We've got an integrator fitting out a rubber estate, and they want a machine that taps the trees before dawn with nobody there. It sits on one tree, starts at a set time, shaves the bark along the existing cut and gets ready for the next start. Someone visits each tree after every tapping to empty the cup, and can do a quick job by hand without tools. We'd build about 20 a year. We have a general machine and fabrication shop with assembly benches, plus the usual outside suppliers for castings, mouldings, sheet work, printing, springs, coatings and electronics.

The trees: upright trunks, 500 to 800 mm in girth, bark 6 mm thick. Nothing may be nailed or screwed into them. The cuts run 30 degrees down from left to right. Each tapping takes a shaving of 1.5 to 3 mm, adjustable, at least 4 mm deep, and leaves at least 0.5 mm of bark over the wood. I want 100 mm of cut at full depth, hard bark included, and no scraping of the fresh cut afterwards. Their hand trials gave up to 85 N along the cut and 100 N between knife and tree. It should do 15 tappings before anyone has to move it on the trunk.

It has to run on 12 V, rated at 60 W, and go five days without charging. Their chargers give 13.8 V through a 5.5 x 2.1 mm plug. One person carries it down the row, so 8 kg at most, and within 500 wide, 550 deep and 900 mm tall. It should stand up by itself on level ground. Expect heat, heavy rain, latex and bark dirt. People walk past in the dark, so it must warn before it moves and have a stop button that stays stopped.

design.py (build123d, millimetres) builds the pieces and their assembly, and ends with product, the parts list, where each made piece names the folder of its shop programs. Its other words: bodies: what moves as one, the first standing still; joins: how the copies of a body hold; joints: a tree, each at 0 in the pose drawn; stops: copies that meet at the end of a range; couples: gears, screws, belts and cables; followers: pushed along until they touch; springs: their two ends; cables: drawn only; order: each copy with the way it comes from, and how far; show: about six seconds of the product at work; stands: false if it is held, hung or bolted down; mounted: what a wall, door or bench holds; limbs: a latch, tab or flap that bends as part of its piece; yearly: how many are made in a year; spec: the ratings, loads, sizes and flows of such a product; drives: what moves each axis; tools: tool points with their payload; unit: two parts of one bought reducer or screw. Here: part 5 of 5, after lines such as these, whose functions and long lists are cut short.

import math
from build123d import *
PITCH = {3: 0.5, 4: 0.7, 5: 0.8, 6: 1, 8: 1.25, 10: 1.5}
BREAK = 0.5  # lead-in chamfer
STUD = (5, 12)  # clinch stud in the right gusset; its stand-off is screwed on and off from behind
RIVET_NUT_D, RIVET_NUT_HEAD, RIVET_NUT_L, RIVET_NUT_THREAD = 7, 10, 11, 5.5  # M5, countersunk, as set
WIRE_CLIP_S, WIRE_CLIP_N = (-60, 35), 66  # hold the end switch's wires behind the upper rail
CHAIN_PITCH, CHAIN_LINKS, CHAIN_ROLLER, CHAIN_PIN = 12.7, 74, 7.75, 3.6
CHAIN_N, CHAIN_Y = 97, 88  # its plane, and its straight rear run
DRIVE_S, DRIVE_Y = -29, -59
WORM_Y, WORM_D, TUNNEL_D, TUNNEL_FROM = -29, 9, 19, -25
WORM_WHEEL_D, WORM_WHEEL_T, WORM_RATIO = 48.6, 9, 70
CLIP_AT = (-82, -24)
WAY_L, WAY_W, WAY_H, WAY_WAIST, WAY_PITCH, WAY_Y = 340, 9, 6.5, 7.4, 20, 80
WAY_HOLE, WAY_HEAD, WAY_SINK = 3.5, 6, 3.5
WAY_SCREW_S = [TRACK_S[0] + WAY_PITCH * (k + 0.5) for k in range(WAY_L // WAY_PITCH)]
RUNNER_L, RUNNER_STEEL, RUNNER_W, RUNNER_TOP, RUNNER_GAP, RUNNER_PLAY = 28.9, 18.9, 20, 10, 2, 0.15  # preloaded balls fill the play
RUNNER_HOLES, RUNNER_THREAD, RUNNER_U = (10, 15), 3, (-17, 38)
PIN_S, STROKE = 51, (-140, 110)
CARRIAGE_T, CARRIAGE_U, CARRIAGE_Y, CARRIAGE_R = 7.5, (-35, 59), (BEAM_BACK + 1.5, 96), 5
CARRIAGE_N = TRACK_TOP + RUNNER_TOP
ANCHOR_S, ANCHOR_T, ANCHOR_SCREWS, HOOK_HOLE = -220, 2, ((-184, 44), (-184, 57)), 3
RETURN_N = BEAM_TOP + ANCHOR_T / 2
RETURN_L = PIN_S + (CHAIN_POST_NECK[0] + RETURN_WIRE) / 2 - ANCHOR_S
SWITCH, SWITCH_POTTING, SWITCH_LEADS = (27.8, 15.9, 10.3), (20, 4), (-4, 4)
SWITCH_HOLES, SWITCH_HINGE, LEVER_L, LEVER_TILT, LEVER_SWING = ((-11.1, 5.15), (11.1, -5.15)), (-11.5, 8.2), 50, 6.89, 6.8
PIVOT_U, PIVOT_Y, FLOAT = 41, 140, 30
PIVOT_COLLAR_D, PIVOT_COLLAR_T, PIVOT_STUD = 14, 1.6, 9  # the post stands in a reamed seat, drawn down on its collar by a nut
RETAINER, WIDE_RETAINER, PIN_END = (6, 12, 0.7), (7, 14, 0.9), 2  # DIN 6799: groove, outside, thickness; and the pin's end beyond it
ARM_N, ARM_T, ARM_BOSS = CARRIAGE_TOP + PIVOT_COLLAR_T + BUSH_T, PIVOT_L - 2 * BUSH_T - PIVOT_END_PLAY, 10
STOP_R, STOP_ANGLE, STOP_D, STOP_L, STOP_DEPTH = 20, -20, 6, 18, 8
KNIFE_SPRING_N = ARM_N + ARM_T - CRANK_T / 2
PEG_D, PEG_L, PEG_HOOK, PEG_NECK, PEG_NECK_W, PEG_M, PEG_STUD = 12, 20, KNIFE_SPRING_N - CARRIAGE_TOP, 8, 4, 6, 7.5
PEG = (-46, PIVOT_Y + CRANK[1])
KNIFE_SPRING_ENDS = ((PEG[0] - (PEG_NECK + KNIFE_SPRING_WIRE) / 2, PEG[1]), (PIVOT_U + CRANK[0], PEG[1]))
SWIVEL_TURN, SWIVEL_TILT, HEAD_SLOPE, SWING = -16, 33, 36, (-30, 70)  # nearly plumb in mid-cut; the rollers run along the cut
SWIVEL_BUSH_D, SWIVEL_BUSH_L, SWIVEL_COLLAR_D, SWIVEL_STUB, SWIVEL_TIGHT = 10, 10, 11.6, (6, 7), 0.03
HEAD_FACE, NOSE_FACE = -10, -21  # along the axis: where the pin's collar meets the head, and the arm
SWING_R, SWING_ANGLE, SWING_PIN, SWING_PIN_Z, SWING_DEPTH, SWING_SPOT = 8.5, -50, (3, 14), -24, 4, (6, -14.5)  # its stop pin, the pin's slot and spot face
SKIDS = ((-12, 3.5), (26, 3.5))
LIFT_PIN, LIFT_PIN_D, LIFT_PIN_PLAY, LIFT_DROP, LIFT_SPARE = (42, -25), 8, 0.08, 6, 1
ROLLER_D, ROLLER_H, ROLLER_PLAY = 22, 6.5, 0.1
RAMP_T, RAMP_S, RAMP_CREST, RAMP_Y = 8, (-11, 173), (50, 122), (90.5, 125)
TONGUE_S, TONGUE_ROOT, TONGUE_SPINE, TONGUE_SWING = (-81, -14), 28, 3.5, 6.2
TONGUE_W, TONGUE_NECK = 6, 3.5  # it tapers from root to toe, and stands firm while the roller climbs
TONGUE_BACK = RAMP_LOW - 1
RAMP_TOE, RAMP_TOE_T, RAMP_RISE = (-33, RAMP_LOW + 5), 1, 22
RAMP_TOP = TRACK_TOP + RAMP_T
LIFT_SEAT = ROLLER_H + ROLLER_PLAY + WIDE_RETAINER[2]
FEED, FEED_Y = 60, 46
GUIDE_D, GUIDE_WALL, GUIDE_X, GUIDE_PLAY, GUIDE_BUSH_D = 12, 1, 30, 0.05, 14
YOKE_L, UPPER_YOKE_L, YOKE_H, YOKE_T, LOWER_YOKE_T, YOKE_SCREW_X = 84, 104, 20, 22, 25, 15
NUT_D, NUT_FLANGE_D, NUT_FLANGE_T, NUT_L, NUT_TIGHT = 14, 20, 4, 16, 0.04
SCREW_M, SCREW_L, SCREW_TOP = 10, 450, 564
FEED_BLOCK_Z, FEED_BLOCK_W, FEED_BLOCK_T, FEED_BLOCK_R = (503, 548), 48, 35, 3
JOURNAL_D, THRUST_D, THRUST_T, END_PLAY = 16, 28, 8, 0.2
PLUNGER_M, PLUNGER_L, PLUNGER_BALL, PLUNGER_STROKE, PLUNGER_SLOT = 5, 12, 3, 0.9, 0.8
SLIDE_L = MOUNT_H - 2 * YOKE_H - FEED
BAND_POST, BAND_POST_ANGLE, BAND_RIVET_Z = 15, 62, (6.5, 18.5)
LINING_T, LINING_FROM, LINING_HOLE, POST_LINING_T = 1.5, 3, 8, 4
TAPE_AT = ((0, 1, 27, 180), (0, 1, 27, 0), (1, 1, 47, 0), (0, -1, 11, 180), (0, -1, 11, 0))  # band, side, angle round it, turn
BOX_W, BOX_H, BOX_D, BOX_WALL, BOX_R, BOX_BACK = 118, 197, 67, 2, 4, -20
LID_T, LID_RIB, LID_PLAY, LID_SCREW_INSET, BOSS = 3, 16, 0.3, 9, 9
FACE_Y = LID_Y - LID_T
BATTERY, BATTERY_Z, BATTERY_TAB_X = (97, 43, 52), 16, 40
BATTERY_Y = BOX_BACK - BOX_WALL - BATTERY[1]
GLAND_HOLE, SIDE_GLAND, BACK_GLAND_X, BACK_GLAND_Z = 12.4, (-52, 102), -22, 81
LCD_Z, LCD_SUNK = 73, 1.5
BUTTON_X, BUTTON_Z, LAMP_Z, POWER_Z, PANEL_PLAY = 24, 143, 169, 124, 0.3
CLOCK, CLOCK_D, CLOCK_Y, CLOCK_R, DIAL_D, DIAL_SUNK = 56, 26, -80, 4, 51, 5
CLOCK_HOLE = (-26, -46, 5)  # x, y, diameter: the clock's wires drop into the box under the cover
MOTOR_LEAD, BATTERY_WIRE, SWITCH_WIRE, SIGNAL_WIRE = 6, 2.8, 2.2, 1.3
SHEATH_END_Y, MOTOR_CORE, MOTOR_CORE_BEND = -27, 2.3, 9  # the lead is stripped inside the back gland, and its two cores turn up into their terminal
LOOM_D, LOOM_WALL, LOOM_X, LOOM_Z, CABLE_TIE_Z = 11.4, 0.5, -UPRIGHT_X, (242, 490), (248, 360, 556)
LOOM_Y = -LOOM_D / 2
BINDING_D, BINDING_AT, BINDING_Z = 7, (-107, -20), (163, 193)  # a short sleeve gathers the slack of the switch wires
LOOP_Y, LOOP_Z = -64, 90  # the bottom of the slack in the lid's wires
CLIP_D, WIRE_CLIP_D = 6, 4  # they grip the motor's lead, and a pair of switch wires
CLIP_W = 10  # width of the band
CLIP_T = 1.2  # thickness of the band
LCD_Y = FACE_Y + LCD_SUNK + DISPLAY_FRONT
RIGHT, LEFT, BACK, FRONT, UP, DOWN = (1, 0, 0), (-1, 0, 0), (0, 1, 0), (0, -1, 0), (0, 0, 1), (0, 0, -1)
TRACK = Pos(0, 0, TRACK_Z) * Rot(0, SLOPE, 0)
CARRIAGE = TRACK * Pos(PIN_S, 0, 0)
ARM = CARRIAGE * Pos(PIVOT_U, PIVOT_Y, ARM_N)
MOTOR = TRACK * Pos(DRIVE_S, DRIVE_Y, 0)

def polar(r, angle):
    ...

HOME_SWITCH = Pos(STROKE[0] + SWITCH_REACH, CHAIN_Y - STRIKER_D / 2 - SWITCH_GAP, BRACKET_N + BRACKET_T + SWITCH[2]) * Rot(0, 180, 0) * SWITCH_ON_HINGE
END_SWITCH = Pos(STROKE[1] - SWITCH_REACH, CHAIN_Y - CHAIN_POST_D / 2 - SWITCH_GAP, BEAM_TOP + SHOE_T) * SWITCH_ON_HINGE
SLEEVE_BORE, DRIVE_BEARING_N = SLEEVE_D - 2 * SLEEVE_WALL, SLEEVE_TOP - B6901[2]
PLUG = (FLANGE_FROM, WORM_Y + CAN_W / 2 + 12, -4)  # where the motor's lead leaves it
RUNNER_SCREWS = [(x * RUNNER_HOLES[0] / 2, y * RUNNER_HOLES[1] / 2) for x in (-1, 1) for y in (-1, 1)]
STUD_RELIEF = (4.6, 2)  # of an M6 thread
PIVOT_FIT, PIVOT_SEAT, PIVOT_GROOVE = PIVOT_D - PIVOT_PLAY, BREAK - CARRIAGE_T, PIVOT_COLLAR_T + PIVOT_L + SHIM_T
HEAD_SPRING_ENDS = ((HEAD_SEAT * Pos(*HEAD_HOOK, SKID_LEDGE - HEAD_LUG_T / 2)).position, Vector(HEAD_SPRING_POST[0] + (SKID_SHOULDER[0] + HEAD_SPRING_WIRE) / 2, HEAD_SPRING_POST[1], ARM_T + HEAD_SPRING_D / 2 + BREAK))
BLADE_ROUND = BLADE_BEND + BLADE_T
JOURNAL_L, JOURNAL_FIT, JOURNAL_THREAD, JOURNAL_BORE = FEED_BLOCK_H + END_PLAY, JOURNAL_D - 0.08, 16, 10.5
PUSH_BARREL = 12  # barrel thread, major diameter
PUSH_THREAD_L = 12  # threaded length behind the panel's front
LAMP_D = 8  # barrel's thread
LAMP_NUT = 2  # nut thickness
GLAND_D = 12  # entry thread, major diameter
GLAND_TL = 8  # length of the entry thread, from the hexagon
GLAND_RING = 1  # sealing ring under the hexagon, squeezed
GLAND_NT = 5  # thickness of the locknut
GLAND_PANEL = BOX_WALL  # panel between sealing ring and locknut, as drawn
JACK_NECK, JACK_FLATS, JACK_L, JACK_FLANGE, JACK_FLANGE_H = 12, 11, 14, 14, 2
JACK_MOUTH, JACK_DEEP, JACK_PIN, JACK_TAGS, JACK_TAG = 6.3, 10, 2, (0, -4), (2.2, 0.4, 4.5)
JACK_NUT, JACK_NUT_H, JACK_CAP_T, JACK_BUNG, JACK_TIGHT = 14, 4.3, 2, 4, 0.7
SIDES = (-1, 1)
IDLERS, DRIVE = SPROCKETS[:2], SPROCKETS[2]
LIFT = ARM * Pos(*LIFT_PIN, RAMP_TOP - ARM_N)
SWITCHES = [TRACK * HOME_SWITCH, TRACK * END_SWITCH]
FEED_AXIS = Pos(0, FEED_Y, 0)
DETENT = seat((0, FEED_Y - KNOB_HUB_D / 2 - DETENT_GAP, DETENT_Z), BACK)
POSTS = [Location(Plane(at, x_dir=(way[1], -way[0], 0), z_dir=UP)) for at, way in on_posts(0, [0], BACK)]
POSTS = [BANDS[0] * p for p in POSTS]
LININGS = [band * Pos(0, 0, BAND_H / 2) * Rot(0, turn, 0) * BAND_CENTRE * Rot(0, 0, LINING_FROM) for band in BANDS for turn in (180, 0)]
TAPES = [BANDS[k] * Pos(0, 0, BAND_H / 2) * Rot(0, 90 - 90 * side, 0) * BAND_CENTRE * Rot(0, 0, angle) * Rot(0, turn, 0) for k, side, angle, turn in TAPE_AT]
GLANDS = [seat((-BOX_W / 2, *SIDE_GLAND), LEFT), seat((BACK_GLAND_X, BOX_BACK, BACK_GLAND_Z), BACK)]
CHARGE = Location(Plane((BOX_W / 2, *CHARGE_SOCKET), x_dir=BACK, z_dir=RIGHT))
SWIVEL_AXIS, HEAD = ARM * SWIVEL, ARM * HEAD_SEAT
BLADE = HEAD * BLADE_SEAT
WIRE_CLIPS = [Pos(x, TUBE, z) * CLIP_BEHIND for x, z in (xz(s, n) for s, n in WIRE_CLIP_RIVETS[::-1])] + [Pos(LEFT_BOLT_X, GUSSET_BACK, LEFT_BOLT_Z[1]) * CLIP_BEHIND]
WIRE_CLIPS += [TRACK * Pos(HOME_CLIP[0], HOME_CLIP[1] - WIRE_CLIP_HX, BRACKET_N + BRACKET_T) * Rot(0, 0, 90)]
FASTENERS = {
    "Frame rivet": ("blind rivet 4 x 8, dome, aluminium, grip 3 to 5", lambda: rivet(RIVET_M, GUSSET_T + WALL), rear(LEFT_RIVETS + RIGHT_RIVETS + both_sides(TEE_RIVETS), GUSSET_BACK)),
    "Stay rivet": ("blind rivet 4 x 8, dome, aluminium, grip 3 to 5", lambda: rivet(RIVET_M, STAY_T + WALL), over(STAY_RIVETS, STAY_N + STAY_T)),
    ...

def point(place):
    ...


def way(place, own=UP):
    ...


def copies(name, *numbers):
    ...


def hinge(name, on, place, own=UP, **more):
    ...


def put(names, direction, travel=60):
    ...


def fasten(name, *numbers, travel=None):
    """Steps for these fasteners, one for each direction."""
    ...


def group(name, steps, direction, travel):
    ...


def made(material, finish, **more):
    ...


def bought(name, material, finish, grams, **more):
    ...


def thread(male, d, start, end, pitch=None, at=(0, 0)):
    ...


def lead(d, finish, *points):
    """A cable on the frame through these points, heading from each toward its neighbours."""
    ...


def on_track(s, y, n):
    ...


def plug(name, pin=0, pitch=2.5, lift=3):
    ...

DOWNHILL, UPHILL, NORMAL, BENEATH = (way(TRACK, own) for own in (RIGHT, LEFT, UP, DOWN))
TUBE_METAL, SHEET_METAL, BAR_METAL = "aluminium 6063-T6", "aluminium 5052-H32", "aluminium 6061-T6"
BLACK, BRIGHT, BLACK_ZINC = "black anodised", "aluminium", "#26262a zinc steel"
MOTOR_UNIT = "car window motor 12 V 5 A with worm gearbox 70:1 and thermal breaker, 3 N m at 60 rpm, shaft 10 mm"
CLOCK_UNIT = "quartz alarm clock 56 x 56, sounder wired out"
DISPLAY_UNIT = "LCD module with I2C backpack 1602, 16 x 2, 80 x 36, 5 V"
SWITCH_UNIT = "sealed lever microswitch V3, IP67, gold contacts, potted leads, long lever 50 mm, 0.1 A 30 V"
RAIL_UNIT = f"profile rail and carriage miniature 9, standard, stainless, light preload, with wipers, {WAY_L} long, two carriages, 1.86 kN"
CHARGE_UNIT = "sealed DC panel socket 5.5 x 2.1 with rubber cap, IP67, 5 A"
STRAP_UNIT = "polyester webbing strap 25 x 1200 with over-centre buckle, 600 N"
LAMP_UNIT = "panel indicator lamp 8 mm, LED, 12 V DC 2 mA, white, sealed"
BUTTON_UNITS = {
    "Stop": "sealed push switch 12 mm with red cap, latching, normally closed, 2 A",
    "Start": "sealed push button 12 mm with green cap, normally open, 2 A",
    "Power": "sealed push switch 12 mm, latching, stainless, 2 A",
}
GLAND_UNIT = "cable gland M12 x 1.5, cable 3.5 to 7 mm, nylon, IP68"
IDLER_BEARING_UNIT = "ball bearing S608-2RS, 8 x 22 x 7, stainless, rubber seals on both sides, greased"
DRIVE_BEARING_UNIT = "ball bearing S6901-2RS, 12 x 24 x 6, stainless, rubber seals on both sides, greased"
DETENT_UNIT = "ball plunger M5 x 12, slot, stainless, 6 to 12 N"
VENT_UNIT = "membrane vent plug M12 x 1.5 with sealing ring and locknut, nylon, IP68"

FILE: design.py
MADE = {
    **{name: made(TUBE_METAL, BRIGHT) for name in ("Left upright", "Right upright", "Lower crossbar", "Upper crossbar", "Middle crossbar", "Lower rail", "Upper rail", "Top tube", "Left beam", "Right beam", "Track", "Band post", "Box spacer", "Bolt sleeve", "Upright sleeve", "Crossbar sleeve")},
    **{name: made(SHEET_METAL, BRIGHT) for name in ("Band", "Brace", "Lower saddle", "Upper saddle", "Saddle strut", "Slide channel", "Left gusset", "Right gusset", "Tee gusset", "Foot gusset", "Motor plate", "Spring anchor", "Switch shoe", "Battery keeper")},
    **{name: made(BAR_METAL, BRIGHT) for name in ("Lower yoke", "Upper yoke", "Slide block", "Track standoff", "Nut strip", "Nut bar", "Knife arm", "Knife head", "Feed knob")},
    **{name: made(BAR_METAL, BLACK) for name in ("Idler hub", "Idler collar", "Drive hub", "Drive cap", "Chain post")},
    **{name: made("rubber EPDM", "black rubber") for name in ("Band lining", "Post lining", "Saddle pad", "Buffer", "Cover gasket")},
    **{name: made("acetal (POM)", "black plastic") for name in ("Feed block", "Lift ramp", "Lift roller")},
    **{name: made("stainless steel 303", "stainless steel") for name in ("Lift pin", "Swivel pin", "Drive shaft")},
    **{name: made("stainless steel 304", "stainless steel") for name in ("Guide", "Buffer post", "Return spring", "Lift spring", "Head spring")},
    **{name: made(SHEET_METAL, BLACK) for name in ("Switch bracket", "Drive stay")},
    **{name: made("PA12", "black plastic") for name in ("Control box", "Box lid")},
    "Tie spacer": made(TUBE_METAL, BLACK),
    "Drive sleeve": made("mild steel S235", "#8a7f6c zinc steel"),
    "Chain pin": made("stainless steel 420", "blackened steel"),
    "Knife spring": made("spring steel", "zinc steel"),
    "Lid gasket": made("foam", "black rubber"),
    "Display window": made("acrylic", "clear"),
    "Clock cover": made("acrylic", "clear"),
    "Chain slipper": made("steel DC01", BLACK_ZINC),
    "Sprocket": made("steel C45", BLACK_ZINC),
    "Idler post": made("aluminium 7075-T6", BLACK),
    "Feed nut": made("brass C360", "brass", threads=[thread(False, SCREW_M, NUT_FLANGE_T, -NUT_L)]),
    "Feed journal": made(BAR_METAL, BLACK, threads=[thread(False, SCREW_M, -THRUST_T, JOURNAL_THREAD - THRUST_T)]),
    "Spring peg": made("stainless steel 303", "stainless steel", threads=[thread(True, PEG_M, -STUD_RELIEF[1], -PEG_STUD)]),
    "Pivot post": made("stainless steel 303", "stainless steel", threads=[thread(True, 6, PIVOT_SEAT - STUD_RELIEF[1], PIVOT_SEAT - PIVOT_STUD)]),
    "Carriage plate": made(BAR_METAL, BLACK, threads=[thread(False, PEG_M, CARRIAGE_T, 0, at=PEG)]),
    "Skid roller": made("acetal (POM)", "white plastic"),
    "Blade": made("stainless steel 420", "stainless steel"),
    "Controller board": made("FR4", "green"),
}

# The switch wires arch off the top of the track and run down the left upright beside the motor lead.
GLAND_X, (GLAND_Y, GLAND_Z) = -BOX_W / 2, SIDE_GLAND


def in_loom(dx, dy):
    return [(LOOM_X + dx, LOOM_Y + dy, z) for z in (LOOM_Z[1] + 4, LOOM_Z[1] - 15, sum(LOOM_Z) / 2, LOOM_Z[0] + 15, LOOM_Z[0] - 2)]


def in_binding(angle):
    dx, dy = polar((BINDING_D - SWITCH_WIRE) / 2 - LOOM_WALL, angle)
    return [(BINDING_AT[0] + dx, BINDING_AT[1] + dy, z) for z in (BINDING_Z[1] + 3, BINDING_Z[1] - 4, BINDING_Z[0] + 4, BINDING_Z[0] - 3)]


def in_side_gland(dy, dz):
    return [(GLAND_X + dx, GLAND_Y + dy, GLAND_Z + dz) for dx in (-24, -12, 8)]


def to_plug(name, pin, lane):
    """From the side gland up the left of the box, and back onto a plug."""
    x, y, z = plug(name, pin)
    return [(-43 + lane, GLAND_Y, GLAND_Z + 10), (x + lane / 2, y - 13, z - 7), (x, y - 5, z - 1), (x, y, z)]


def switch_wire(start, loop, k, plug_name):
    dy, dz = ((-1.2, 1.2), (1.2, 1.2), (-1.2, -1.2), (1.2, -1.2))[k]
    arch = [(-141 + k, 4, 703 - 4 * k), (-152 + 2.5 * k, -6, 668), (-151 + 4 * k, -4, 610)]
    loom = in_loom(*polar(3.9, 112 + 45 * k))
    return lead(SWITCH_WIRE, "white plastic", *start, *arch, (*loom[0][:2], CABLE_TIE_Z[-1]), *loom, *loop, *in_side_gland(dy, dz), *to_plug(plug_name, k % 2, 2 * k))

def clock_wire(k):
    """Out of the clock's back, down into the box under the cover, and onto its plug from above."""
    (x, y, z), back, ahead = plug("clock", k), CLOCK_Y + CLOCK_D, 3 * (1 - k)
    lane, hole_y = CLOCK_HOLE[0] + SIGNAL_WIRE * (k - 0.5), CLOCK_HOLE[1]
    drop = [(lane, back, 222), (lane, back + 5, 220), (lane, hole_y, 212), (lane, hole_y, 202), (lane, hole_y, 191), (lane - 7, hole_y + 1, 184)]
    return lead(SIGNAL_WIRE, "#d8432c plastic", *drop, (x, y - 9 - ahead, 170), (x, y - 7 - ahead, z + 8), (x, y - 4 - ahead, z + 1), (x, y, z))


def panel_wires(name, x, z, depth, apart, lane):
    """The two wires from a button or the lamp to its plug. They hang in a loop, so that the lid can be laid beside the box."""
    wires = []
    for k, finish in enumerate(("red plastic", "black plastic")):
        start, end, loop = (x + (k - 0.5) * apart, FACE_Y + depth, z), plug(name, k), lane + SIGNAL_WIRE * k
        slack = [(loop, LOOP_Y, z - 14), (loop, LOOP_Y, LOOP_Z + 6), (loop, LOOP_Y + 4.5, LOOP_Z), (loop, LOOP_Y + 9, LOOP_Z + 6), (loop, LOOP_Y + 9, end[2] - 25)]
        wires.append(lead(SIGNAL_WIRE, finish, start, (start[0], start[1] + 4, z - 2), *slack, (end[0], LOOP_Y + 10, end[2] - 5), (end[0], end[1] - 8, end[2]), end))
    return wires


def charge_wire(k, finish):
    (x, y, z), end = point(CHARGE * Pos(0, JACK_TAGS[k], 1 - JACK_L - JACK_TAG[2])), plug("charge", k)
    return lead(SIGNAL_WIRE, finish, (x, y, z), (x - 5, y - 3, z), (x - 6, y - 12, z + 5), (end[0], end[1] - 16, end[2] - 8), (end[0], end[1] - 8, end[2]), end)


def display_wire(k):
    z, end = LCD_Z + 4 + 2.54 * k, plug("display", k)
    return lead(SIGNAL_WIRE, "grey plastic", (-41, LCD_Y + 7, z), (-46, LCD_Y + 9, z + 2), (-42, -68, z + 11), (-20, -62, z + 20), (25, -60, z + 36), (end[0], -50, end[2] - 4), end)


def from_switch(switch, k):
    """One of its leads, straight out of the potting."""
    return [point(TRACK * switch * Pos(SWITCH_LEADS[k], -SWITCH[1] / 2 - SWITCH_POTTING[1] - out, SWITCH[2] / 2)) for out in (0, 7)]


def in_clips(clips, k):
    """One wire of a pair, up the slope through these clips."""
    middles = [(clip * Pos((0.5 - k) * (WIRE_CLIP_D - SWITCH_WIRE), 0, CLIP_T + WIRE_CLIP_D / 2)).position for clip in clips]
    return [tuple(middle + Vector(UPHILL) * run) for middle in middles for run in (-CLIP_W, -CLIP_W / 2, CLIP_W / 2, 0.8 * CLIP_W)]


def from_home(k):
    over_idler = [on_track(-116 - 6 * k, 45 - 2 * k, 113), on_track(-150, 38 - 2.5 * k, 112)]
    return [*from_switch(HOME_SWITCH, k), *over_idler, *in_clips(WIRE_CLIPS[3:], k), (-124 + k, 29 - k, 715 - 2 * k)]


def from_end(k):
    lane, n = 33 - k, WIRE_CLIP_N + SWITCH_WIRE * (k - 0.5)
    to_rail = [*from_switch(END_SWITCH, k), on_track(71 + 6 * k, 40 - 3 * k, 63), on_track(58, lane, n)]
    return [*to_rail, *in_clips(WIRE_CLIPS[:2], k), on_track(-120, lane, n + 3), on_track(-160, lane, n + 9), *in_clips(WIRE_CLIPS[2:3], k), (-138 + k, 22, 695 - 2.5 * k)]


def motor_core(k, finish):
    """One core of the motor lead, from the end of the sheath up into its own pole of the terminal."""
    x, (end_x, _, end_z) = BACK_GLAND_X + (k - 0.5) * MOTOR_CORE, plug("motor", k, 5)
    turn = [polar(MOTOR_CORE_BEND, angle) for angle in (270, 240, 210, 180)]
    rise = [(x + (end_x - x) * step / len(turn), SHEATH_END_Y + dy, BACK_GLAND_Z + MOTOR_CORE_BEND + dz) for step, (dy, dz) in enumerate(turn)]
    return lead(MOTOR_CORE, finish, (x, SHEATH_END_Y + MOTOR_LEAD, BACK_GLAND_Z), *rise, (end_x, rise[-1][1], end_z))


MOTOR_ROUTE = [
    *[on_track(*p) for p in ((DRIVE_S + PLUG[0], DRIVE_Y + PLUG[1], PLUG[2]), (9, -40, -4), (2, -22, -5), (-16, -11, -6), (-50, -12, -8), (CLIP_AT[0] + 8, -13, -8.3), (CLIP_AT[0] - 8, -13, -8.3), (-102, -13, -9), (-116, -12, -17), (-122, -10, -36))],
    (-131, -7, 525), *in_loom(2, 0), (-122, -9, 205), (-108, -11, 160), (-104, -8, 100), (-88, 2, 58), (-58, 12, 44), (-41, 19, 52), (-32, 19, 67), (-25, 11, 77),
    *[(BACK_GLAND_X, y, BACK_GLAND_Z) for y in (1, -12, SHEATH_END_Y)],
]
CABLES = [
    lead(MOTOR_LEAD, "black rubber", *MOTOR_ROUTE),
    motor_core(0, "red plastic"),
    motor_core(1, "black plastic"),
    switch_wire(
        from_home(0),
        [(-130, -14, 226), (-114, -19, 208), *in_binding(180), (-118, -19, 148), (-112, -22, 132), (-107, -26, 112), (-100, -42, 102)], 0, "home",
    ),
    switch_wire(
        from_home(1),
        [(-130, -17, 229), (-110, -18, 240), (-92, -18, 240), (-76, -18, 218), (-72, -18, 180), (-90, -22, 148), (-104, -34, 120), (-99, -48, 105)], 1, "home",
    ),
    switch_wire(
        from_end(0),
        [(-126, -16, 226), (-104, -20, 218), *in_binding(60), (-104, -20, 148), (-113, -20, 112), (-132, -20, 92), (-124, -24, 74), (-106, -38, 82), (-96, -50, 97)], 2, "end",
    ),
    switch_wire(
        from_end(1),
        [(-126, -20, 230), (-108, -22, 246), (-94, -23, 250), (-88, -24, 228), *in_binding(300), (-100, -24, 130), (-116, -28, 84), (-136, -28, 58), (-126, -32, 46), (-108, -42, 72), (-97, -50, 95)], 3, "end",
    ),
    *[clock_wire(k) for k in (0, 1)],
    lead(BATTERY_WIRE, "red plastic", (BATTERY_TAB_X, BATTERY_Y + 8, 73), (BATTERY_TAB_X - 2, -56, 81), (28, -46, 86), (22, -38, 91), plug("battery", 1, 5)),
    lead(BATTERY_WIRE, "black plastic", (-BATTERY_TAB_X, BATTERY_Y + 8, 73), (-BATTERY_TAB_X + 3, -57, 83), (-15, -55, 88), (8, -46, 86), (16, -38, 91), plug("battery", 0, 5)),
    *panel_wires("stop", -BUTTON_X, BUTTON_Z, 22, 5, -30),
    *panel_wires("start", BUTTON_X, BUTTON_Z, 22, 5, 28),
    *panel_wires("power", 0, POWER_Z, 22, 5, -9),
    *panel_wires("lamp", 0, LAMP_Z, 32, 3.2, 9),
    charge_wire(0, "red plastic"),
    charge_wire(1, "black plastic"),
    *[display_wire(k) for k in range(4)],
]

MOUNT = [
    "Band-1", "Band-2", *copies("Band lining", 1, 2, 3, 4), *copies("Band tape", 1, 2, 3, 4, 5), "Post tie-1", "Post tie-2", "Band post-1", "Band post-2", "Post lining-1", "Post lining-2", "Brace-1", "Lower saddle-1", "Upper saddle-1", *copies("Saddle pad", 1, 2, 3, 4),
    "Strap-1", "Strap-2", "Strap buckle-1", "Strap buckle-2", "Lower yoke-1", "Upper yoke-1", "Feed nut-1", "Guide-1", "Guide-2", *copies("Band rivet"), *copies("Yoke screw"), *copies("Guide set screw"),
    *copies("Saddle washer"), *copies("Saddle screw"), *copies("Strap rivet"), "Saddle strut-1", *copies("Strut screw"), *copies("Strut nut"),
]
MOVING = {
    "feed screw": ["Feed rod-1", "Feed journal-1", "Feed knob-1", "Knob set screw-1", "Knob nut-1", "Rod washer-1", "Rod nut-1"],
    "detent ball": ["Detent ball-1"],
    "drive shaft": ["Worm wheel-1", "Drive shaft-1", "Cross pin-1", "Drive inner ring-1", "Key-1", "Drive hub-1", "Sprocket-3", "Drive cap-1", *copies("Cap screw")],
    "armature": ["Motor armature-1"],
    **{name: [f"Idler hub-{k}", f"Sprocket-{k}", *copies("Idler outer ring", 2 * k - 1, 2 * k), *copies("Sprocket screw", 3 * k - 2, 3 * k - 1, 3 * k)] for k, name in ((1, "upper idler"), (2, "lower idler"))},
    "carriage": [
        "Carriage plate-1", "Rail carriage-1", "Rail carriage-2", *copies("Carriage screw"), "Chain post-1", "Chain post screw-1", "Chain pin-1", "Pin set screw-1",
        "Stop pin-1", "Pivot post-1", "Pivot washer-1", "Pivot nut-1", "Pivot shim-1", "Pivot retainer-1", "Spring peg-1", "Knife spring-1",
    ],
    "knife float": ["Knife arm-1", "Pivot bush-1", "Pivot bush-2", "Lift bush-1", "Swivel bush-1", "Skid screw-3", "Head spring-1", "Lift spring-1"],
    "knife swivel": ["Knife head-1", "Swivel pin-1", "Swivel stop-1", "Pivot shim-2", "Pivot retainer-2", "Blade-1", *copies("Blade screw"), *copies("Skid screw", 1, 2)],
    "lift pin": ["Lift pin-1", "Lift retainer-1", "Roller retainer-1"],
    "lift roller": ["Lift roller-1"],
    "trailing skid": ["Skid roller-1"],
    "leading skid": ["Skid roller-2"],
    "home lever": ["Limit lever-1"],
    "end lever": ["Limit lever-2"],
}


def rail_screw_steps():
    """The carriages are pushed apart for the screws that they cover."""
    covered = [k for k, s in enumerate(WAY_SCREW_S, 1) if any(abs(s - PIN_S - u) < (RUNNER_L + WAY_HEAD) / 2 for u in RUNNER_U)]
    aside = {f"Rail carriage-{k}": [round(side * 35 * v, 3) for v in DOWNHILL] for k, side in enumerate(SIDES, 1)}
    return [*fasten("Rail screw", *(k for k in range(1, len(WAY_SCREW_S) + 1) if k not in covered)), {**fasten("Rail screw", *covered)[0], "aside": aside}]


def slide_block_steps(k):
    return group(f"slide block {k}", [put(f"Slide block-{k}", UP), put(copies("Slide bush", 2 * k - 1, 2 * k), UP, 15)], UP, 180)


def idler_steps(k):
    rings = [put([f"Idler inner ring-{j}", f"Idler outer ring-{j}"], NORMAL, 25) for j in (2 * k - 1, 2 * k)]
    wheel = [put(f"Idler hub-{k}", NORMAL), *rings, put(f"Sprocket-{k}", NORMAL, 15), *fasten("Sprocket screw", 3 * k - 2, 3 * k - 1, 3 * k)]
    return [*group(f"idler {k}", wheel, NORMAL, 45), put(f"Idler collar-{k}", NORMAL, 25)]


ORDER = [
    # the mount, with the slide blocks on their guides
    put("Lower yoke-1", UP), put(["Guide-1", "Guide-2"], UP, 35), *fasten("Guide set screw", 1, 2), *slide_block_steps(1), *slide_block_steps(2),
    *group("upper yoke", [put("Upper yoke-1", UP), put("Feed nut-1", UP, 25)], UP, 35), *fasten("Guide set screw", 3, 4),
    *group("hoops", [
        put("Band-1", UP), *[put(f"Band post-{k}", way(p, FRONT), 20) for k, p in enumerate(POSTS, 1)], put("Band-2", UP, 35), *fasten("Band rivet", *range(1, 9)),
        put("Brace-1", UP, 35), *fasten("Band rivet", 9, 10),
        *[put(f"Band lining-{k}", way(p * Rot(0, 0, BAND_POST_ANGLE - LINING_FROM), BACK), 20) for k, p in enumerate(LININGS, 1)],
        *[put(f"Post lining-{k}", way(p, BACK), 20) for k, p in enumerate(POSTS, 1)], *[put(f"Band tape-{k}", way(p), 20) for k, p in enumerate(TAPES, 1)],
    ], BACK, 30),
    *group("lower saddle", [put("Lower saddle-1", UP), put("Saddle strut-1", UP, 30), *fasten("Strut screw"), *fasten("Strut nut")], BACK, 300),
    *fasten("Yoke screw"), put("Upper saddle-1", UP, 40), *fasten("Saddle washer"), *fasten("Saddle screw"),
    *[put(f"Saddle pad-{k}", BACK, 15) for k in range(1, 5)],
    # the frame, riveted flat and then screwed to the slide blocks
    *group("frame", [
        put("Left upright-1", BACK), put(["Upper crossbar-1", "Middle crossbar-1"], BACK, 35),
        *group("lower crossbar", [put("Lower crossbar-1", BACK), put("Nut bar-1", LEFT, 50), put("Nut bar-2", RIGHT, 50)], BACK, 35),
        *group("rails", [put("Lower rail-1", BACK), *fasten("Rail rivet"), put("Tie spacer-1", NORMAL, 35), put("Upper rail-1", NORMAL, 35)], BACK, 35), put("Right upright-1", BACK, 35), put("Top tube-1", BACK, 35),
        put([*copies("Bolt sleeve", 1, 2, 3, 4), *copies("Upright sleeve", *range(1, 9)), *copies("Crossbar sleeve", 1, 2, 3, 4)], BACK, 30),
        put(["Left gusset-1", "Tee gusset-1", "Tee gusset-2", "Foot gusset-1", "Foot gusset-2"], BACK, 20),
        *group("right gusset", [put("Right gusset-1", BACK), *fasten("Tension nut"), put("Standoff stud-1", FRONT, 20)], BACK, 20),
        *fasten("Frame rivet"), *fasten("Foot screw"), *fasten("Upright screw"), *fasten("Crossbar screw"), *fasten("Foot nut"), *fasten("Gusset screw"), put("Wire clip-3", BACK, 20), *fasten("Gusset nut"),
        *group("channel", [put("Slide channel-1", BACK), *fasten("Box nut"), *fasten("Detent nut")], BACK, 20), *fasten("Slide rivet"), put("Chain slipper-1", FRONT, 30), *fasten("Slipper rivet"),
        put("Drive stay-1", NORMAL, 20), *fasten("Stay rivet"), put(copies("Wire clip", 1, 2), BACK, 20), *fasten("Clip rivet"),
        *group("left beam", [put("Left beam-1", BACK), put(copies("Rivet nut", 1, 2), FRONT, 15), put("Rivet nut-3", BACK, 15), put("Idler post-1", NORMAL, 70), *fasten("Post screw", 1)], BACK, 20),
        put(["Track standoff-1", "Track standoff-2"], BACK, 20), *fasten("Left beam screw"), *fasten("Beam screw"),
        *group("right beam", [put("Right beam-1", BACK), put("Rivet nut-4", BACK, 15), put("Idler post-2", NORMAL, 70), *fasten("Post screw", 2)], BACK, 20), *fasten("Tension screw", travel=50),
    ], FRONT, 60), *fasten("Slide screw"),
    # the feed screw
    put(copies("Bolt sleeve", 5, 6), BACK, 30),
    *group("feed screw", [
        put("Feed rod-1", UP), put("Feed knob-1", DOWN, 140), *fasten("Knob nut", travel=120), *fasten("Knob set screw"), put("Feed journal-1", UP, 80), put("Feed block-1", UP, 70), *fasten("Rod washer", travel=25), *fasten("Rod nut"),
    ], UP, 600), *fasten("Feed bolt"), *fasten("Feed bolt nut"), put(["Detent-1", "Detent ball-1"], FRONT, 20),
    # the drive; the motor floats on its bolts until sleeve and bearing have lined it up with the stay
    put(copies("Bolt sleeve", 7, 8), NORMAL, 30), put("Motor plate-1", BENEATH, 20), *fasten("Tie bolt"), *fasten("Plate bolt"), *fasten("Plate nut"),
    put(["Gear housing-1", "Gear cover-1", "Motor can-1", "Motor magnets-1", "Motor armature-1", "Worm wheel-1"], FRONT, 120),
    *fasten("Long motor bolt"), *fasten("Middle motor bolt"), *fasten("Short motor bolt"), put("Cable clip-1", NORMAL, 20), *fasten("Clip screw"), *fasten("Clip nut"),
    put("Drive shaft-1", NORMAL, 70), put("Cross pin-1", way(DRIVE, RIGHT), 25), put("Drive sleeve-1", NORMAL, 100), *fasten("Sleeve set screw"),
    put(["Drive inner ring-1", "Drive outer ring-1"], NORMAL, 30), *fasten("Motor nut", travel=35),
    put("Key-1", way(DRIVE, RIGHT), 10), put("Drive hub-1", NORMAL, 25), put("Sprocket-3", NORMAL, 15), put("Drive cap-1", NORMAL, 15), *fasten("Cap screw"),
    put("Spring anchor-1", NORMAL, 15), *fasten("Anchor screw"), put("Switch shoe-1", NORMAL, 15), *fasten("Shoe screw"), put(["Limit switch-2", "Limit lever-2"], NORMAL, 15), *fasten("Switch screw", 3, 4),
    *idler_steps(1), *idler_steps(2),
    *group("home switch", [put("Switch bracket-1", NORMAL), put(["Limit switch-1", "Limit lever-1"], NORMAL, 20), *fasten("Switch screw", 1, 2)], NORMAL, 20), *fasten("Idler nut"),
    put("Wire clip-4", NORMAL, 20), *fasten("Bracket screw"),
    *[step for k in (1, 2) for step in group(f"buffer {k}", [put(f"Buffer post-{k}", BACK), put(f"Buffer-{k}", BACK, 15)], BACK, 20)], *fasten("Buffer screw"),
    # the track with its carriage, the knife arm and the chain
    *group("track", [
        put("Track-1", NORMAL), put("Nut strip-1", DOWNHILL, WAY_L), put("Rail nut-1", UPHILL, 30), put("Rail nut-2", DOWNHILL, 30),
        put(["Profile rail-1", "Rail carriage-1", "Rail carriage-2"], NORMAL, 20), *rail_screw_steps(), put("Lift ramp-1", NORMAL, 20), *fasten("Ramp screw"),
        *group("carriage", [
            put("Carriage plate-1", NORMAL), put(["Chain post-1", "Stop pin-1", "Spring peg-1", "Pivot post-1"], NORMAL, 20), *fasten("Chain post screw"), *fasten("Pivot washer"), *fasten("Pivot nut"),
        ], NORMAL, 20), *fasten("Carriage screw"),
        *group("knife arm", [
            put("Knife arm-1", NORMAL), put("Pivot bush-1", BENEATH, 15), put(["Pivot bush-2", "Skid screw-3"], NORMAL, 15), put("Lift bush-1", NORMAL, 20), put("Swivel bush-1", way(SWIVEL_AXIS), 15),
            *group("lift pin", [put("Lift pin-1", NORMAL), put("Lift roller-1", NORMAL, 40), put("Roller retainer-1", UPHILL, 15), put("Lift spring-1", NORMAL, 35)], BENEATH, 30), put("Lift retainer-1", UPHILL, 15),
            *group("knife head", [
                put("Knife head-1", NORMAL), put(["Swivel pin-1", "Swivel stop-1"], way(SWIVEL_AXIS, DOWN), 20), put(copies("Skid roller", 1, 2), way(HEAD), 20), put(copies("Skid screw", 1, 2), way(HEAD), 25),
            ], way(SWIVEL_AXIS), 20),
            put("Pivot shim-2", way(SWIVEL_AXIS, DOWN), 15), put("Pivot retainer-2", way(SWIVEL_AXIS, LEFT), 15), put("Head spring-1", NORMAL, 15),
        ], NORMAL, 30),
        put("Pivot shim-1", NORMAL, 10), put("Pivot retainer-1", DOWNHILL, 15), put("Knife spring-1", NORMAL, 25),
    ], BACK, 80), *fasten("Track screw"),
    put("Return spring-1", NORMAL, 20), {"put": ["Chain-1"], "in_place": "wound"}, put("Chain pin-1", NORMAL, 30), *fasten("Pin set screw"),
    # the control box
    put(copies("Box spacer", 1, 2, 3, 4), FRONT, 60),
    *group("box", [
        put("Control box-1", FRONT), put("Vent plug-1", BACK, 15), put("Vent nut-1", FRONT, 8), put(["Charge socket-1", "Charge cap-1"], RIGHT, 25), put("Charge nut-1", LEFT, 20),
        *[step for k, p in enumerate(GLANDS, 1) for step in (put([f"Gland-{k}", f"Gland seal-{k}", f"Gland cap-{k}"], way(p), 15), put(f"Gland nut-{k}", way(p, DOWN), 8))],
    ], FRONT, 40), *fasten("Box washer", travel=70), *fasten("Box screw", travel=80),
    put("Controller board-1", FRONT, 70), *fasten("Board screw", travel=70), put("Battery-1", FRONT, 75), put("Battery keeper-1", FRONT, 30), *fasten("Keeper screw", travel=30), put("Lid gasket-1", FRONT, 10),
    *group("lid", [
        put("Box lid-1", FRONT), put("Display window-1", FRONT, 10), put(["Display board-1", "Display bezel-1", "Display screen-1", "Display backpack-1"], BACK, 20), *fasten("Display screw"),
        *[put([f"{name} button-1", f"{name} cap-1"], FRONT, 30) for name in BUTTON_UNITS], put(["Lamp bezel-1", "Lamp lens-1", "Lamp leads-1"], FRONT, 40),
        put([*(f"{name} button nut-1" for name in BUTTON_UNITS), "Lamp nut-1"], BACK, 35),
    ], FRONT, 30), *fasten("Lid screw"),
    put("Cover gasket-1", UP, 10), put(["Clock case-1", "Clock dial-1", "Clock hands-1", "Clock alarm hand-1", "Clock glass-1"], UP, 20), put("Clock cover-1", UP, 70), *fasten("Cover screw"), put("Loom sleeve-1", FRONT, 20), {"put": copies("Cable tie", 1, 2, 3) + copies("Post tie", 1, 2), "in_place": "tied"}, put("Wire binding-1", DOWN, 35),
    # the straps, and last the blade
    {"put": ["Strap-1", "Strap-2"], "in_place": "wound"}, *fasten("Strap rivet"), put(["Strap buckle-1", "Strap buckle-2"], BACK, 20), put("Blade-1", way(BLADE), 15), *fasten("Blade screw"),
]


def listed(steps):
    return [name for step in steps for name in (listed(step["steps"]) if "steps" in step else step["put"]) if name[0] != "@"]


ELSEWHERE = {*MOUNT, *(name for names in MOVING.values() for name in names)}
HOME, END = STROKE[0] - PIN_S, STROKE[1] - PIN_S
CUT = [(-90, 0, 0, 0, 0.25), (-73, 0, -20, 0, 0.2), (-50, 8, -16, 0, 0.25), (-28, 13, -10, 0, 0.25), (-6, 16, 0, 0, 0.25), (16, 15, 12, 0, 0.25), (38, 12, 30, 0, 0.25), (64, 0, 60, 0, 0.3), (STROKE[1] - 5, 0, 0, 0, 0.3)]
LIFTED_HOME = [
    (94, 0, 0, 0, 0.1), (35, 27, 0, 0, 0.35), (-42, 27, 0, 0, 0.45), (-88, 5, 0, 0, 0.3),
    (-98, 0, 0, TONGUE_SWING, 0.1), (-118, 0, 0, TONGUE_SWING, 0.15), (STROKE[0] + 5, 0, 0, 0, 0.15),
]

product = {
    "name": "Rubber tapping machine",
    "yearly": 20,
    "pieces": {
        **{name: {"folder": name.lower().replace(" ", "_"), **entry} for name, entry in MADE.items()},
        **{name: bought(sold_as, "aluminium AlMg3.5", "aluminium", 0.7, set=True) if "rivet" in name else {"bought": sold_as, "finish": "zinc steel"} for name, (sold_as, _, _) in FASTENERS.items()},
        "Slipper rivet": bought(FASTENERS["Slipper rivet"][0], "aluminium AlMg3.5", "black paint", 0.4, set=True),
        "Beam screw": {"bought": FASTENERS["Beam screw"][0], "finish": BLACK_ZINC},
        "Tension screw": {"bought": FASTENERS["Tension screw"][0], "finish": BLACK_ZINC},
        "Idler nut": {"bought": FASTENERS["Idler nut"][0], "finish": BLACK_ZINC},
        "Rod nut": {"bought": FASTENERS["Rod nut"][0], "finish": BLACK_ZINC},
        "Box washer": {"bought": FASTENERS["Box washer"][0], "finish": "white plastic"},
        "Standoff stud": {"bought": "STUD M{}x{}".format(*STUD), "finish": "zinc steel"},
        **{f"{name} retainer": {"bought": f"DIN6799 {size[0]}", "finish": "stainless steel"} for name, size in (("Lift", RETAINER), ("Pivot", RETAINER), ("Roller", WIDE_RETAINER))},
        "Rivet nut": bought("blind rivet nut M5, countersunk head, sheet 1.5-4, steel", "steel", "zinc steel", 1.8, set=True, threads=[thread(False, 5, RIVET_NUT_THREAD - RIVET_NUT_L, -RIVET_NUT_L)]),
        "Profile rail": bought(RAIL_UNIT, "stainless steel 440C", "stainless steel", 129),
        "Rail carriage": bought(RAIL_UNIT, "stainless steel 440C", "stainless steel", 16, threads=[thread(False, 3, RUNNER_TOP, RUNNER_TOP - RUNNER_THREAD, at=at) for at in RUNNER_SCREWS]),
        "Slide bush": bought("wrapped composite bush 12 x 14 x 10, bronze back", "bronze lined with PTFE", "bronze", 3.1),
        "Detent": bought(DETENT_UNIT, "stainless steel 303", "stainless steel", 1.4, threads=[thread(True, PLUNGER_M, -PLUNGER_L, 0)]),
        "Detent ball": bought(DETENT_UNIT, "hardened stainless steel", "stainless steel", 0.11),
        "Feed rod": {"bought": f"ROD M{SCREW_M}x{SCREW_L}", "finish": "#4d3a22 zinc steel"},  # zinc plated, olive passivated, and greased
        "Stop pin": {"bought": f"ISO2338 {STOP_D}x{STOP_L}", "finish": "stainless steel"},
        "Swivel stop": {"bought": "ISO2338 {}x{}".format(*SWING_PIN), "finish": "stainless steel"},
        **{f"Idler {part} ring": bought(IDLER_BEARING_UNIT, "stainless steel 440C", "stainless steel", grams) for part, grams in (("inner", 3), ("outer", 9))},
        **{f"Drive {part} ring": bought(DRIVE_BEARING_UNIT, "stainless steel 440C", "stainless steel", grams) for part, grams in (("inner", 3), ("outer", 8))},
        "Gear housing": bought(MOTOR_UNIT, "aluminium A380", "aluminium", 105),
        "Gear cover": bought(MOTOR_UNIT, "steel", "dark grey paint", 20),
        "Motor can": bought(MOTOR_UNIT, "steel", "#b3a045 zinc steel", 125),
        "Motor magnets": bought(MOTOR_UNIT, "ferrite", "dark grey", 80),
        "Motor armature": bought(MOTOR_UNIT, "steel and copper", "copper", 170),
        "Worm wheel": bought(MOTOR_UNIT, "PA66 on a steel shaft", "white plastic", 45),
        "Chain": bought(f"bicycle roller chain 1/2 x 1/8, {CHAIN_LINKS} links, with joining link, rustproof, black zinc", "steel", BLACK_ZINC, 270),
        "Cross pin": bought("slotted spring pin ISO 8752 4 x 18, heavy duty, 11.24 kN", "spring steel", "oiled spring steel", 1),
        "Key": bought("parallel key DIN6885 A 4 x 4 x 10, steel C45", "steel C45", "bright steel", 1.2),
        "Pivot shim": bought("shim ring 8 x 14 x 0.5, stainless A2, DIN 988", "stainless steel 304", "stainless steel", 0.4),
        "Swivel bush": bought("wrapped composite bush 8 x 10 x 10, bronze back", "bronze lined with PTFE", "bronze", 2.1),
        "Lift bush": bought("wrapped composite bush 8 x 10 x 15, bronze back", "bronze lined with PTFE", "bronze", 3.2),
        "Skid screw": bought("shoulder screw 4 x 5, M3, stainless A2", "stainless steel 304", "stainless steel", 1.6, threads=[thread(True, 3, 0, -7)]),
        "Pivot bush": bought("flanged sintered bush 8 x 12 x 8, flange 16 x 2", "sintered bronze SINT-A50, oil-soaked", "bronze", 4.5),
        "Limit switch": bought(SWITCH_UNIT, "pbt", "black plastic", 6),
        "Limit lever": bought(SWITCH_UNIT, "stainless steel 304", "stainless steel", 1),
        "Strap": bought(STRAP_UNIT, "polyester webbing", "grey fabric", 26, flexible=True),
        "Strap buckle": bought(STRAP_UNIT, "steel", "zinc steel", 60),
        "Battery": bought("sealed lead-acid battery 12 V 1.3 Ah, 97 x 43 x 52", "ABS and lead", "dark grey plastic", 540),
        "Gland": bought(GLAND_UNIT, "pa6", "black plastic", 2, threads=[thread(True, GLAND_D, GLAND_RING, GLAND_RING - GLAND_TL, 1.5)]),
        "Gland seal": bought(GLAND_UNIT, "rubber", "black rubber", 0.6),
        "Gland cap": bought(GLAND_UNIT, "pa6", "black plastic", 1.3),
        "Gland nut": bought(GLAND_UNIT, "pa6", "black plastic", 1, threads=[thread(False, GLAND_D, -GLAND_PANEL, -GLAND_PANEL - GLAND_NT, 1.5)]),
        "Vent plug": bought(VENT_UNIT, "pa6", "black plastic", 2, threads=[thread(True, GLAND_D, 0, GLAND_RING - GLAND_TL, 1.5)]),
        "Vent nut": bought(VENT_UNIT, "pa6", "black plastic", 1, threads=[thread(False, GLAND_D, -GLAND_PANEL, -GLAND_PANEL - GLAND_NT, 1.5)]),
        "Charge socket": bought(CHARGE_UNIT, "pbt", "black plastic", 3, threads=[thread(True, JACK_NECK, 0, -JACK_L, 1)]),
        "Charge cap": bought(CHARGE_UNIT, "rubber", "black rubber", 0.5),
        "Charge nut": bought(CHARGE_UNIT, "nickel brass", "nickel", 2, threads=[thread(False, JACK_NECK, -BOX_WALL, -BOX_WALL - JACK_NUT_H, 1)]),
        "Display board": bought(DISPLAY_UNIT, "glass-filled epoxy board", "green", 8.8),
        "Display bezel": bought(DISPLAY_UNIT, "mild steel", "black paint", 8),
        "Display screen": bought(DISPLAY_UNIT, "glass and acrylic light guide", "#161a52 plastic", 15.2),
        "Display backpack": bought(DISPLAY_UNIT, "epoxy board with parts", "black plastic", 6),
        **{f"{name} button": bought(unit, "stainless steel 304", "stainless steel", 5, threads=[thread(True, PUSH_BARREL, 0, -PUSH_THREAD_L, 0.75)]) for name, unit in BUTTON_UNITS.items()},
        **{f"{name} button nut": bought(unit, "nickel brass", "nickel", 1.1, threads=[thread(False, PUSH_BARREL, -LID_T, -LID_T - 3, 0.75)]) for name, unit in BUTTON_UNITS.items()},
        "Stop cap": bought(BUTTON_UNITS["Stop"], "ABS", "#e8481c plastic", 0.6),
        "Start cap": bought(BUTTON_UNITS["Start"], "ABS", "#14a04a plastic", 0.6),
        "Lamp bezel": bought(LAMP_UNIT, "brass, nickel-plated", "nickel", 4.1, threads=[thread(True, LAMP_D, 0, -16, 0.75)]),
        "Lamp lens": bought(LAMP_UNIT, "pc", "white plastic", 0.06),
        "Lamp leads": bought(LAMP_UNIT, "copper in pvc", "black plastic", 0.4),
        "Lamp nut": bought(LAMP_UNIT, "brass, nickel-plated", "nickel", 0.6, threads=[thread(False, LAMP_D, -LID_T, -LID_T - LAMP_NUT, 0.75)]),
        "Power cap": bought(BUTTON_UNITS["Power"], "stainless steel 304", "stainless steel", 0.8),
        "Clock case": bought(CLOCK_UNIT, "PS", "#d42a1c plastic", 55),
        "Clock dial": bought(CLOCK_UNIT, "PS", "#efe8d8 plastic", 2),
        "Clock hands": bought(CLOCK_UNIT, "PS", "black plastic", 0.2),
        "Clock alarm hand": bought(CLOCK_UNIT, "PS", "red plastic", 0.1),
        "Clock glass": bought(CLOCK_UNIT, "PS", "clear", 2),
        "Loom sleeve": bought("split PVC sleeving 10 mm, black", "PVC", "black plastic", 5, flexible=True),
        "Wire binding": bought("heat-shrink sleeving 6 mm, black", "polyolefin", "black plastic", 0.3, flexible=True),
        "Band tape": bought("self-adhesive PVC tape 25 wide, blue", "PVC", "#1c3f94 plastic", 0.3, flexible=True),
        "Cable tie": bought("cable tie 3.6 x 200, nylon, 180 N", "pa66", "#e6d9a0 plastic", 1, flexible=True),
        "Post tie": bought("cable tie 2.5 x 100, black nylon, 80 N", "pa66", "black plastic", 0.3, flexible=True),
        "Cable clip": bought("nylon P-clip 6 mm, 10 wide, M4, black", "pa6", "black plastic", 0.65, flexible=True),
        "Wire clip": bought("nylon P-clip 4 mm, 10 wide, M4, black", "pa6", "black plastic", 0.55, flexible=True),
    },
    "bodies": {"mount": MOUNT, "frame": [name for name in listed(ORDER) if name not in ELSEWHERE], **MOVING},
    "joins": [
        *[[f"Band lining-{k}", f"Band-{(k + 1) // 2}", "glue"] for k in range(1, 5)],
        *[[f"Band tape-{k}", f"Band-{band + 1}", "glue"] for k, (band, *_) in enumerate(TAPE_AT, 1)],
        *[[f"Post tie-{k}", f"Band post-{k}", "tie"] for k in (1, 2)],
        *[[f"Saddle pad-{k}", "Lower saddle-1" if k < 3 else "Upper saddle-1", "glue"] for k in range(1, 5)],
        *[[f"Idler outer ring-{k}", f"Idler hub-{(k + 1) // 2}", "glue"] for k in range(1, 5)],  # retaining compound
        *[[f"Post lining-{k}", f"Band post-{k}", "glue"] for k in (1, 2)],
        *[[f"Buffer-{k}", f"Buffer post-{k}", "glue"] for k in (1, 2)],
        *[[f"Cable tie-{k}", held, "tie"] for k in (1, 2) for held in ("Left upright-1", "Loom sleeve-1")],
        ["Cable tie-3", "Left upright-1", "tie"],
        ["Feed nut-1", "Upper yoke-1", "press"],
        *[[f"Slide bush-{k}", f"Slide block-{(k + 1) // 2}", "press"] for k in range(1, 5)],
        *[[name, "Slide channel-1", "press"] for name in (*copies("Box nut"), "Detent nut-1")],
        *[[name, "Right gusset-1", "press"] for name in (*copies("Tension nut"), "Standoff stud-1")],
        ["Drive outer ring-1", "Drive sleeve-1", "press"],
        ["Cross pin-1", "Drive shaft-1", "press"],
        ["Charge cap-1", "Charge socket-1", "press"],  # a rubber bung
        ["Display window-1", "Box lid-1", "glue"],  # clear silicone all round
        ["Lid gasket-1", "Control box-1", "glue"],  # self-adhesive
        ["Stop pin-1", "Carriage plate-1", "press"],
        *[[f"Pivot bush-{k}", "Knife arm-1", "press"] for k in (1, 2)],
        *[[name, "Knife arm-1", "press"] for name in ("Lift bush-1", "Swivel bush-1")],
        *[[name, "Knife head-1", "press"] for name in ("Swivel pin-1", "Swivel stop-1")],
        ["Clock hands-1", "Clock case-1", "press"],
        ["Clock alarm hand-1", "Clock hands-1", "press"],
        ["Lamp lens-1", "Lamp bezel-1", "glue"],  # potted by its maker
        ["Clock case-1", "Control box-1", "glue"],  # double-sided tape
        ["Cover gasket-1", "Control box-1", "glue"],
    ],

    "joints": [
        {"name": "step down", "type": "slide", "on": "mount", "moves": "frame", "at": [GUIDE_X, FEED_Y, YOKE_H + SLIDE_L / 2], "axis": [0, 0, 1], "range": [0, FEED]},
        hinge("feed screw", "frame", FEED_AXIS * Pos(0, 0, FEED_BLOCK_Z[0]), range=[0, FEED * 360 / PITCH[SCREW_M]], holds_by=["Feed nut-1", "Feed rod-1"]),
        {"name": "detent ball", "type": "slide", "on": "frame", "moves": "detent ball", "at": point(DETENT), "axis": list(FRONT), "range": [0, PLUNGER_STROKE]},
        {"name": "traverse", "type": "slide", "on": "frame", "moves": "carriage", "at": on_track(PIN_S, WAY_Y, CARRIAGE_N), "axis": DOWNHILL, "range": [HOME, END]},
        hinge("drive shaft", "frame", MOTOR * Pos(0, 0, DRIVE_BEARING_N), DOWN),
        hinge("armature", "frame", MOTOR * Pos(0, WORM_Y, 0), RIGHT),
        *[hinge(name, "frame", p * Pos(0, 0, CHAIN_N), DOWN) for name, p in zip(("upper idler", "lower idler"), IDLERS)],
        hinge("knife float", "carriage", ARM, range=[0, FLOAT], holds_by="load"),
        hinge("knife swivel", "knife float", SWIVEL_AXIS * Pos(0, 0, NOSE_FACE - SWIVEL_BUSH_L / 2), range=list(SWING), holds_by="load"),
        *[hinge(name, "knife swivel", HEAD * Pos(*at)) for name, at in zip(("trailing skid", "leading skid"), SKIDS)],
        {"name": "lift pin", "type": "slide", "on": "knife float", "moves": "lift pin", "at": point(ARM * Pos(*LIFT_PIN, ARM_T / 2)), "axis": NORMAL, "range": [-LIFT_DROP, LIFT_SPARE]},
        hinge("lift roller", "lift pin", LIFT * Pos(0, 0, ROLLER_H / 2)),
        *[hinge(name, "frame", p * Pos(*SWITCH_HINGE, SWITCH[2] / 2), DOWN, range=[0, LEVER_SWING]) for name, p in zip(("home lever", "end lever"), SWITCHES)],
    ],
    "stops": [
        {"joint": "step down", "at": 0, "between": ["Slide block-1", "Lower yoke-1"]},
        {"joint": "step down", "at": FEED, "between": ["Slide block-2", "Upper yoke-1"]},
        {"joint": "traverse", "at": HOME, "between": ["Carriage plate-1", "Buffer-1"]},
        {"joint": "traverse", "at": END, "between": ["Carriage plate-1", "Buffer-2"]},
        {"joint": "knife float", "at": 0, "between": ["Knife arm-1", "Stop pin-1"]},
        {"joint": "knife float", "at": FLOAT, "between": ["Knife arm-1", "Stop pin-1"]},
        *[{"joint": "knife swivel", "at": angle, "between": ["Swivel stop-1", "Knife arm-1"]} for angle in SWING],
        {"joint": "lift pin", "at": -LIFT_DROP, "between": ["Lift retainer-1", "Knife arm-1"]},
        {"joint": "lift pin", "at": LIFT_SPARE, "between": ["Lift pin-1", "Lift bush-1"]},
    ],
    "couples": [
        {"follows": "step down", "drive": "feed screw", "ratio": PITCH[SCREW_M] / 360, "between": ["Feed nut-1", "Feed rod-1"]},
        {"follows": "drive shaft", "drive": "traverse", "between": ["Sprocket-3", "Chain pin-1"], "belt": "Chain-1"},
        {"follows": "upper idler", "drive": "drive shaft", "between": ["Sprocket-1", "Sprocket-3"], "belt": "Chain-1"},
        {"follows": "lower idler", "drive": "drive shaft", "between": ["Sprocket-2", "Sprocket-3"], "belt": "Chain-1"},
        {"follows": "armature", "drive": "drive shaft", "ratio": WORM_RATIO, "between": ["Motor armature-1", "Worm wheel-1"], "unit": True},
    ],
    "followers": [
        {"joint": "home lever", "between": ["Limit lever-1", "Chain pin-1"], "toward": -1},
        {"joint": "end lever", "between": ["Limit lever-2", "Chain post-1"], "toward": -1},
        {"joint": "lift pin", "between": ["Lift roller-1", "Lift ramp-1", "tongue"], "toward": -1},
        {"joint": "detent ball", "between": ["Detent ball-1", "Feed knob-1"], "toward": -1},
    ],
    "limbs": [{
        "name": "tongue", "of": "Lift ramp-1", "box": [[TONGUE_S[0] + TONGUE_W / 2, RAMP_Y[0] + TONGUE_SPINE + 1, -1], [TONGUE_S[1] + BREAK, RAMP_TOE[1] + 1, RAMP_T + 1]],
        "at": on_track(TONGUE_S[0] + TONGUE_W / 2, TONGUE_BACK - TONGUE_W / 2, RAMP_TOP - RAMP_T / 2), "axis": BENEATH, "range": [0, TONGUE_SWING],
    }],
    "springs": [
        {"copy": "Return spring-1", "from": ["frame", on_track(ANCHOR_S, CHAIN_Y, RETURN_N)], "to": ["carriage", on_track(ANCHOR_S + RETURN_L, CHAIN_Y, RETURN_N)]},
        {"copy": "Knife spring-1", "from": ["carriage", point(CARRIAGE * Pos(*KNIFE_SPRING_ENDS[0], KNIFE_SPRING_N))], "to": ["knife float", point(CARRIAGE * Pos(*KNIFE_SPRING_ENDS[1], KNIFE_SPRING_N))]},
        {"copy": "Lift spring-1", "from": ["lift pin", point(LIFT * Pos(0, 0, LIFT_SEAT))], "to": ["knife float", point(ARM * Pos(*LIFT_PIN, 0))]},
        {"copy": "Head spring-1", "from": ["knife swivel", point(ARM * Pos(HEAD_SPRING_ENDS[0]))], "to": ["knife float", point(ARM * Pos(HEAD_SPRING_ENDS[1]))]},
    ],
    # 3 N m rated, 9 N m stalled and 60 rpm, on a pitch radius of 32.5 mm; the worm locks itself.
    "drives": [{"joint": "traverse", "by": ["Motor can-1", "Motor armature-1"], "rated": 90, "peak": 270, "speed": 200}],
    "tools": [{"on": "Blade-1", "at": point(BLADE), "payload_kg": 0}],
    # Supply: battery 12 V 1.3 Ah, by 1.5 mm2 wires to the board's terminal and its 15 A fuse.
    # Charging: 13.8 V, 0.3 A from a float charger or a regulated solar panel, by the capped socket, a diode and the 1 A fuse; the box stays shut.
    # Motor rail 12 V, 5 A cutting and 15 A stalled: two 16 A changeover relays set the direction and two MOSFETs the speed; black lead, 2 x 1.5 mm2.
    # A shunt and its amplifier report the current, 0.15 V an ampere, and the controller stops the motor after 0.3 s above 10 A.
    # Control rail 12 V, 0.2 A: through the 1 A fuse, the power switch and a cut-off transistor to the lamp and the regulator,
    # and through the red stop switch, which stays open until it is pressed again, to both relay coils. A buzzer sounds through the vent for 5 s before each stroke.
    # Each limit switch, normally closed, lies in the coil of the relay for its direction; two white wires of 0.25 mm2 each.
    # Logic rail 5 V, 50 mA: controller, current amplifier, display (four cores) and green start button. The clock's sounder, 1.5 V, comes by the red twin lead.
    # Between cuts the controller sleeps with the backlight off: 5 mA in all. Uncharged, the battery is down to 11.6 V after about a week, and the cut-off opens.
    "cables": CABLES,
    "order": ORDER,
    "show": [
        {"move": {"traverse": HOME}, "seconds": 0.7},
        {"move": {"feed screw": 40 * 360 / PITCH[SCREW_M]}, "seconds": 0.8},
        {"move": {"feed screw": 39 * 360 / PITCH[SCREW_M]}, "seconds": 0.5},
        *[{"move": {"traverse": s - PIN_S, "knife float": angle, "knife swivel": swivel, "tongue": bent}, "seconds": seconds, "steady": True} for s, angle, swivel, bent, seconds in CUT + LIFTED_HOME],
    ],
    "stands": False,
    "mounted": ["Lower saddle-1", "Upper saddle-1"],
    "spec": {
        "grams": 6000,
        "volts": 12,
        "watts": 60,
        "loads": [
            {"on": "Blade-1", "newtons": 85, "way": UPHILL, "at": point(BLADE * Pos(0, -BLADE_ROUND, 0))},
            {"on": "Knife head-1", "newtons": 100, "way": list(FRONT), "at": point(HEAD)},  # the bark's push against the knife spring
        ],
    },
}
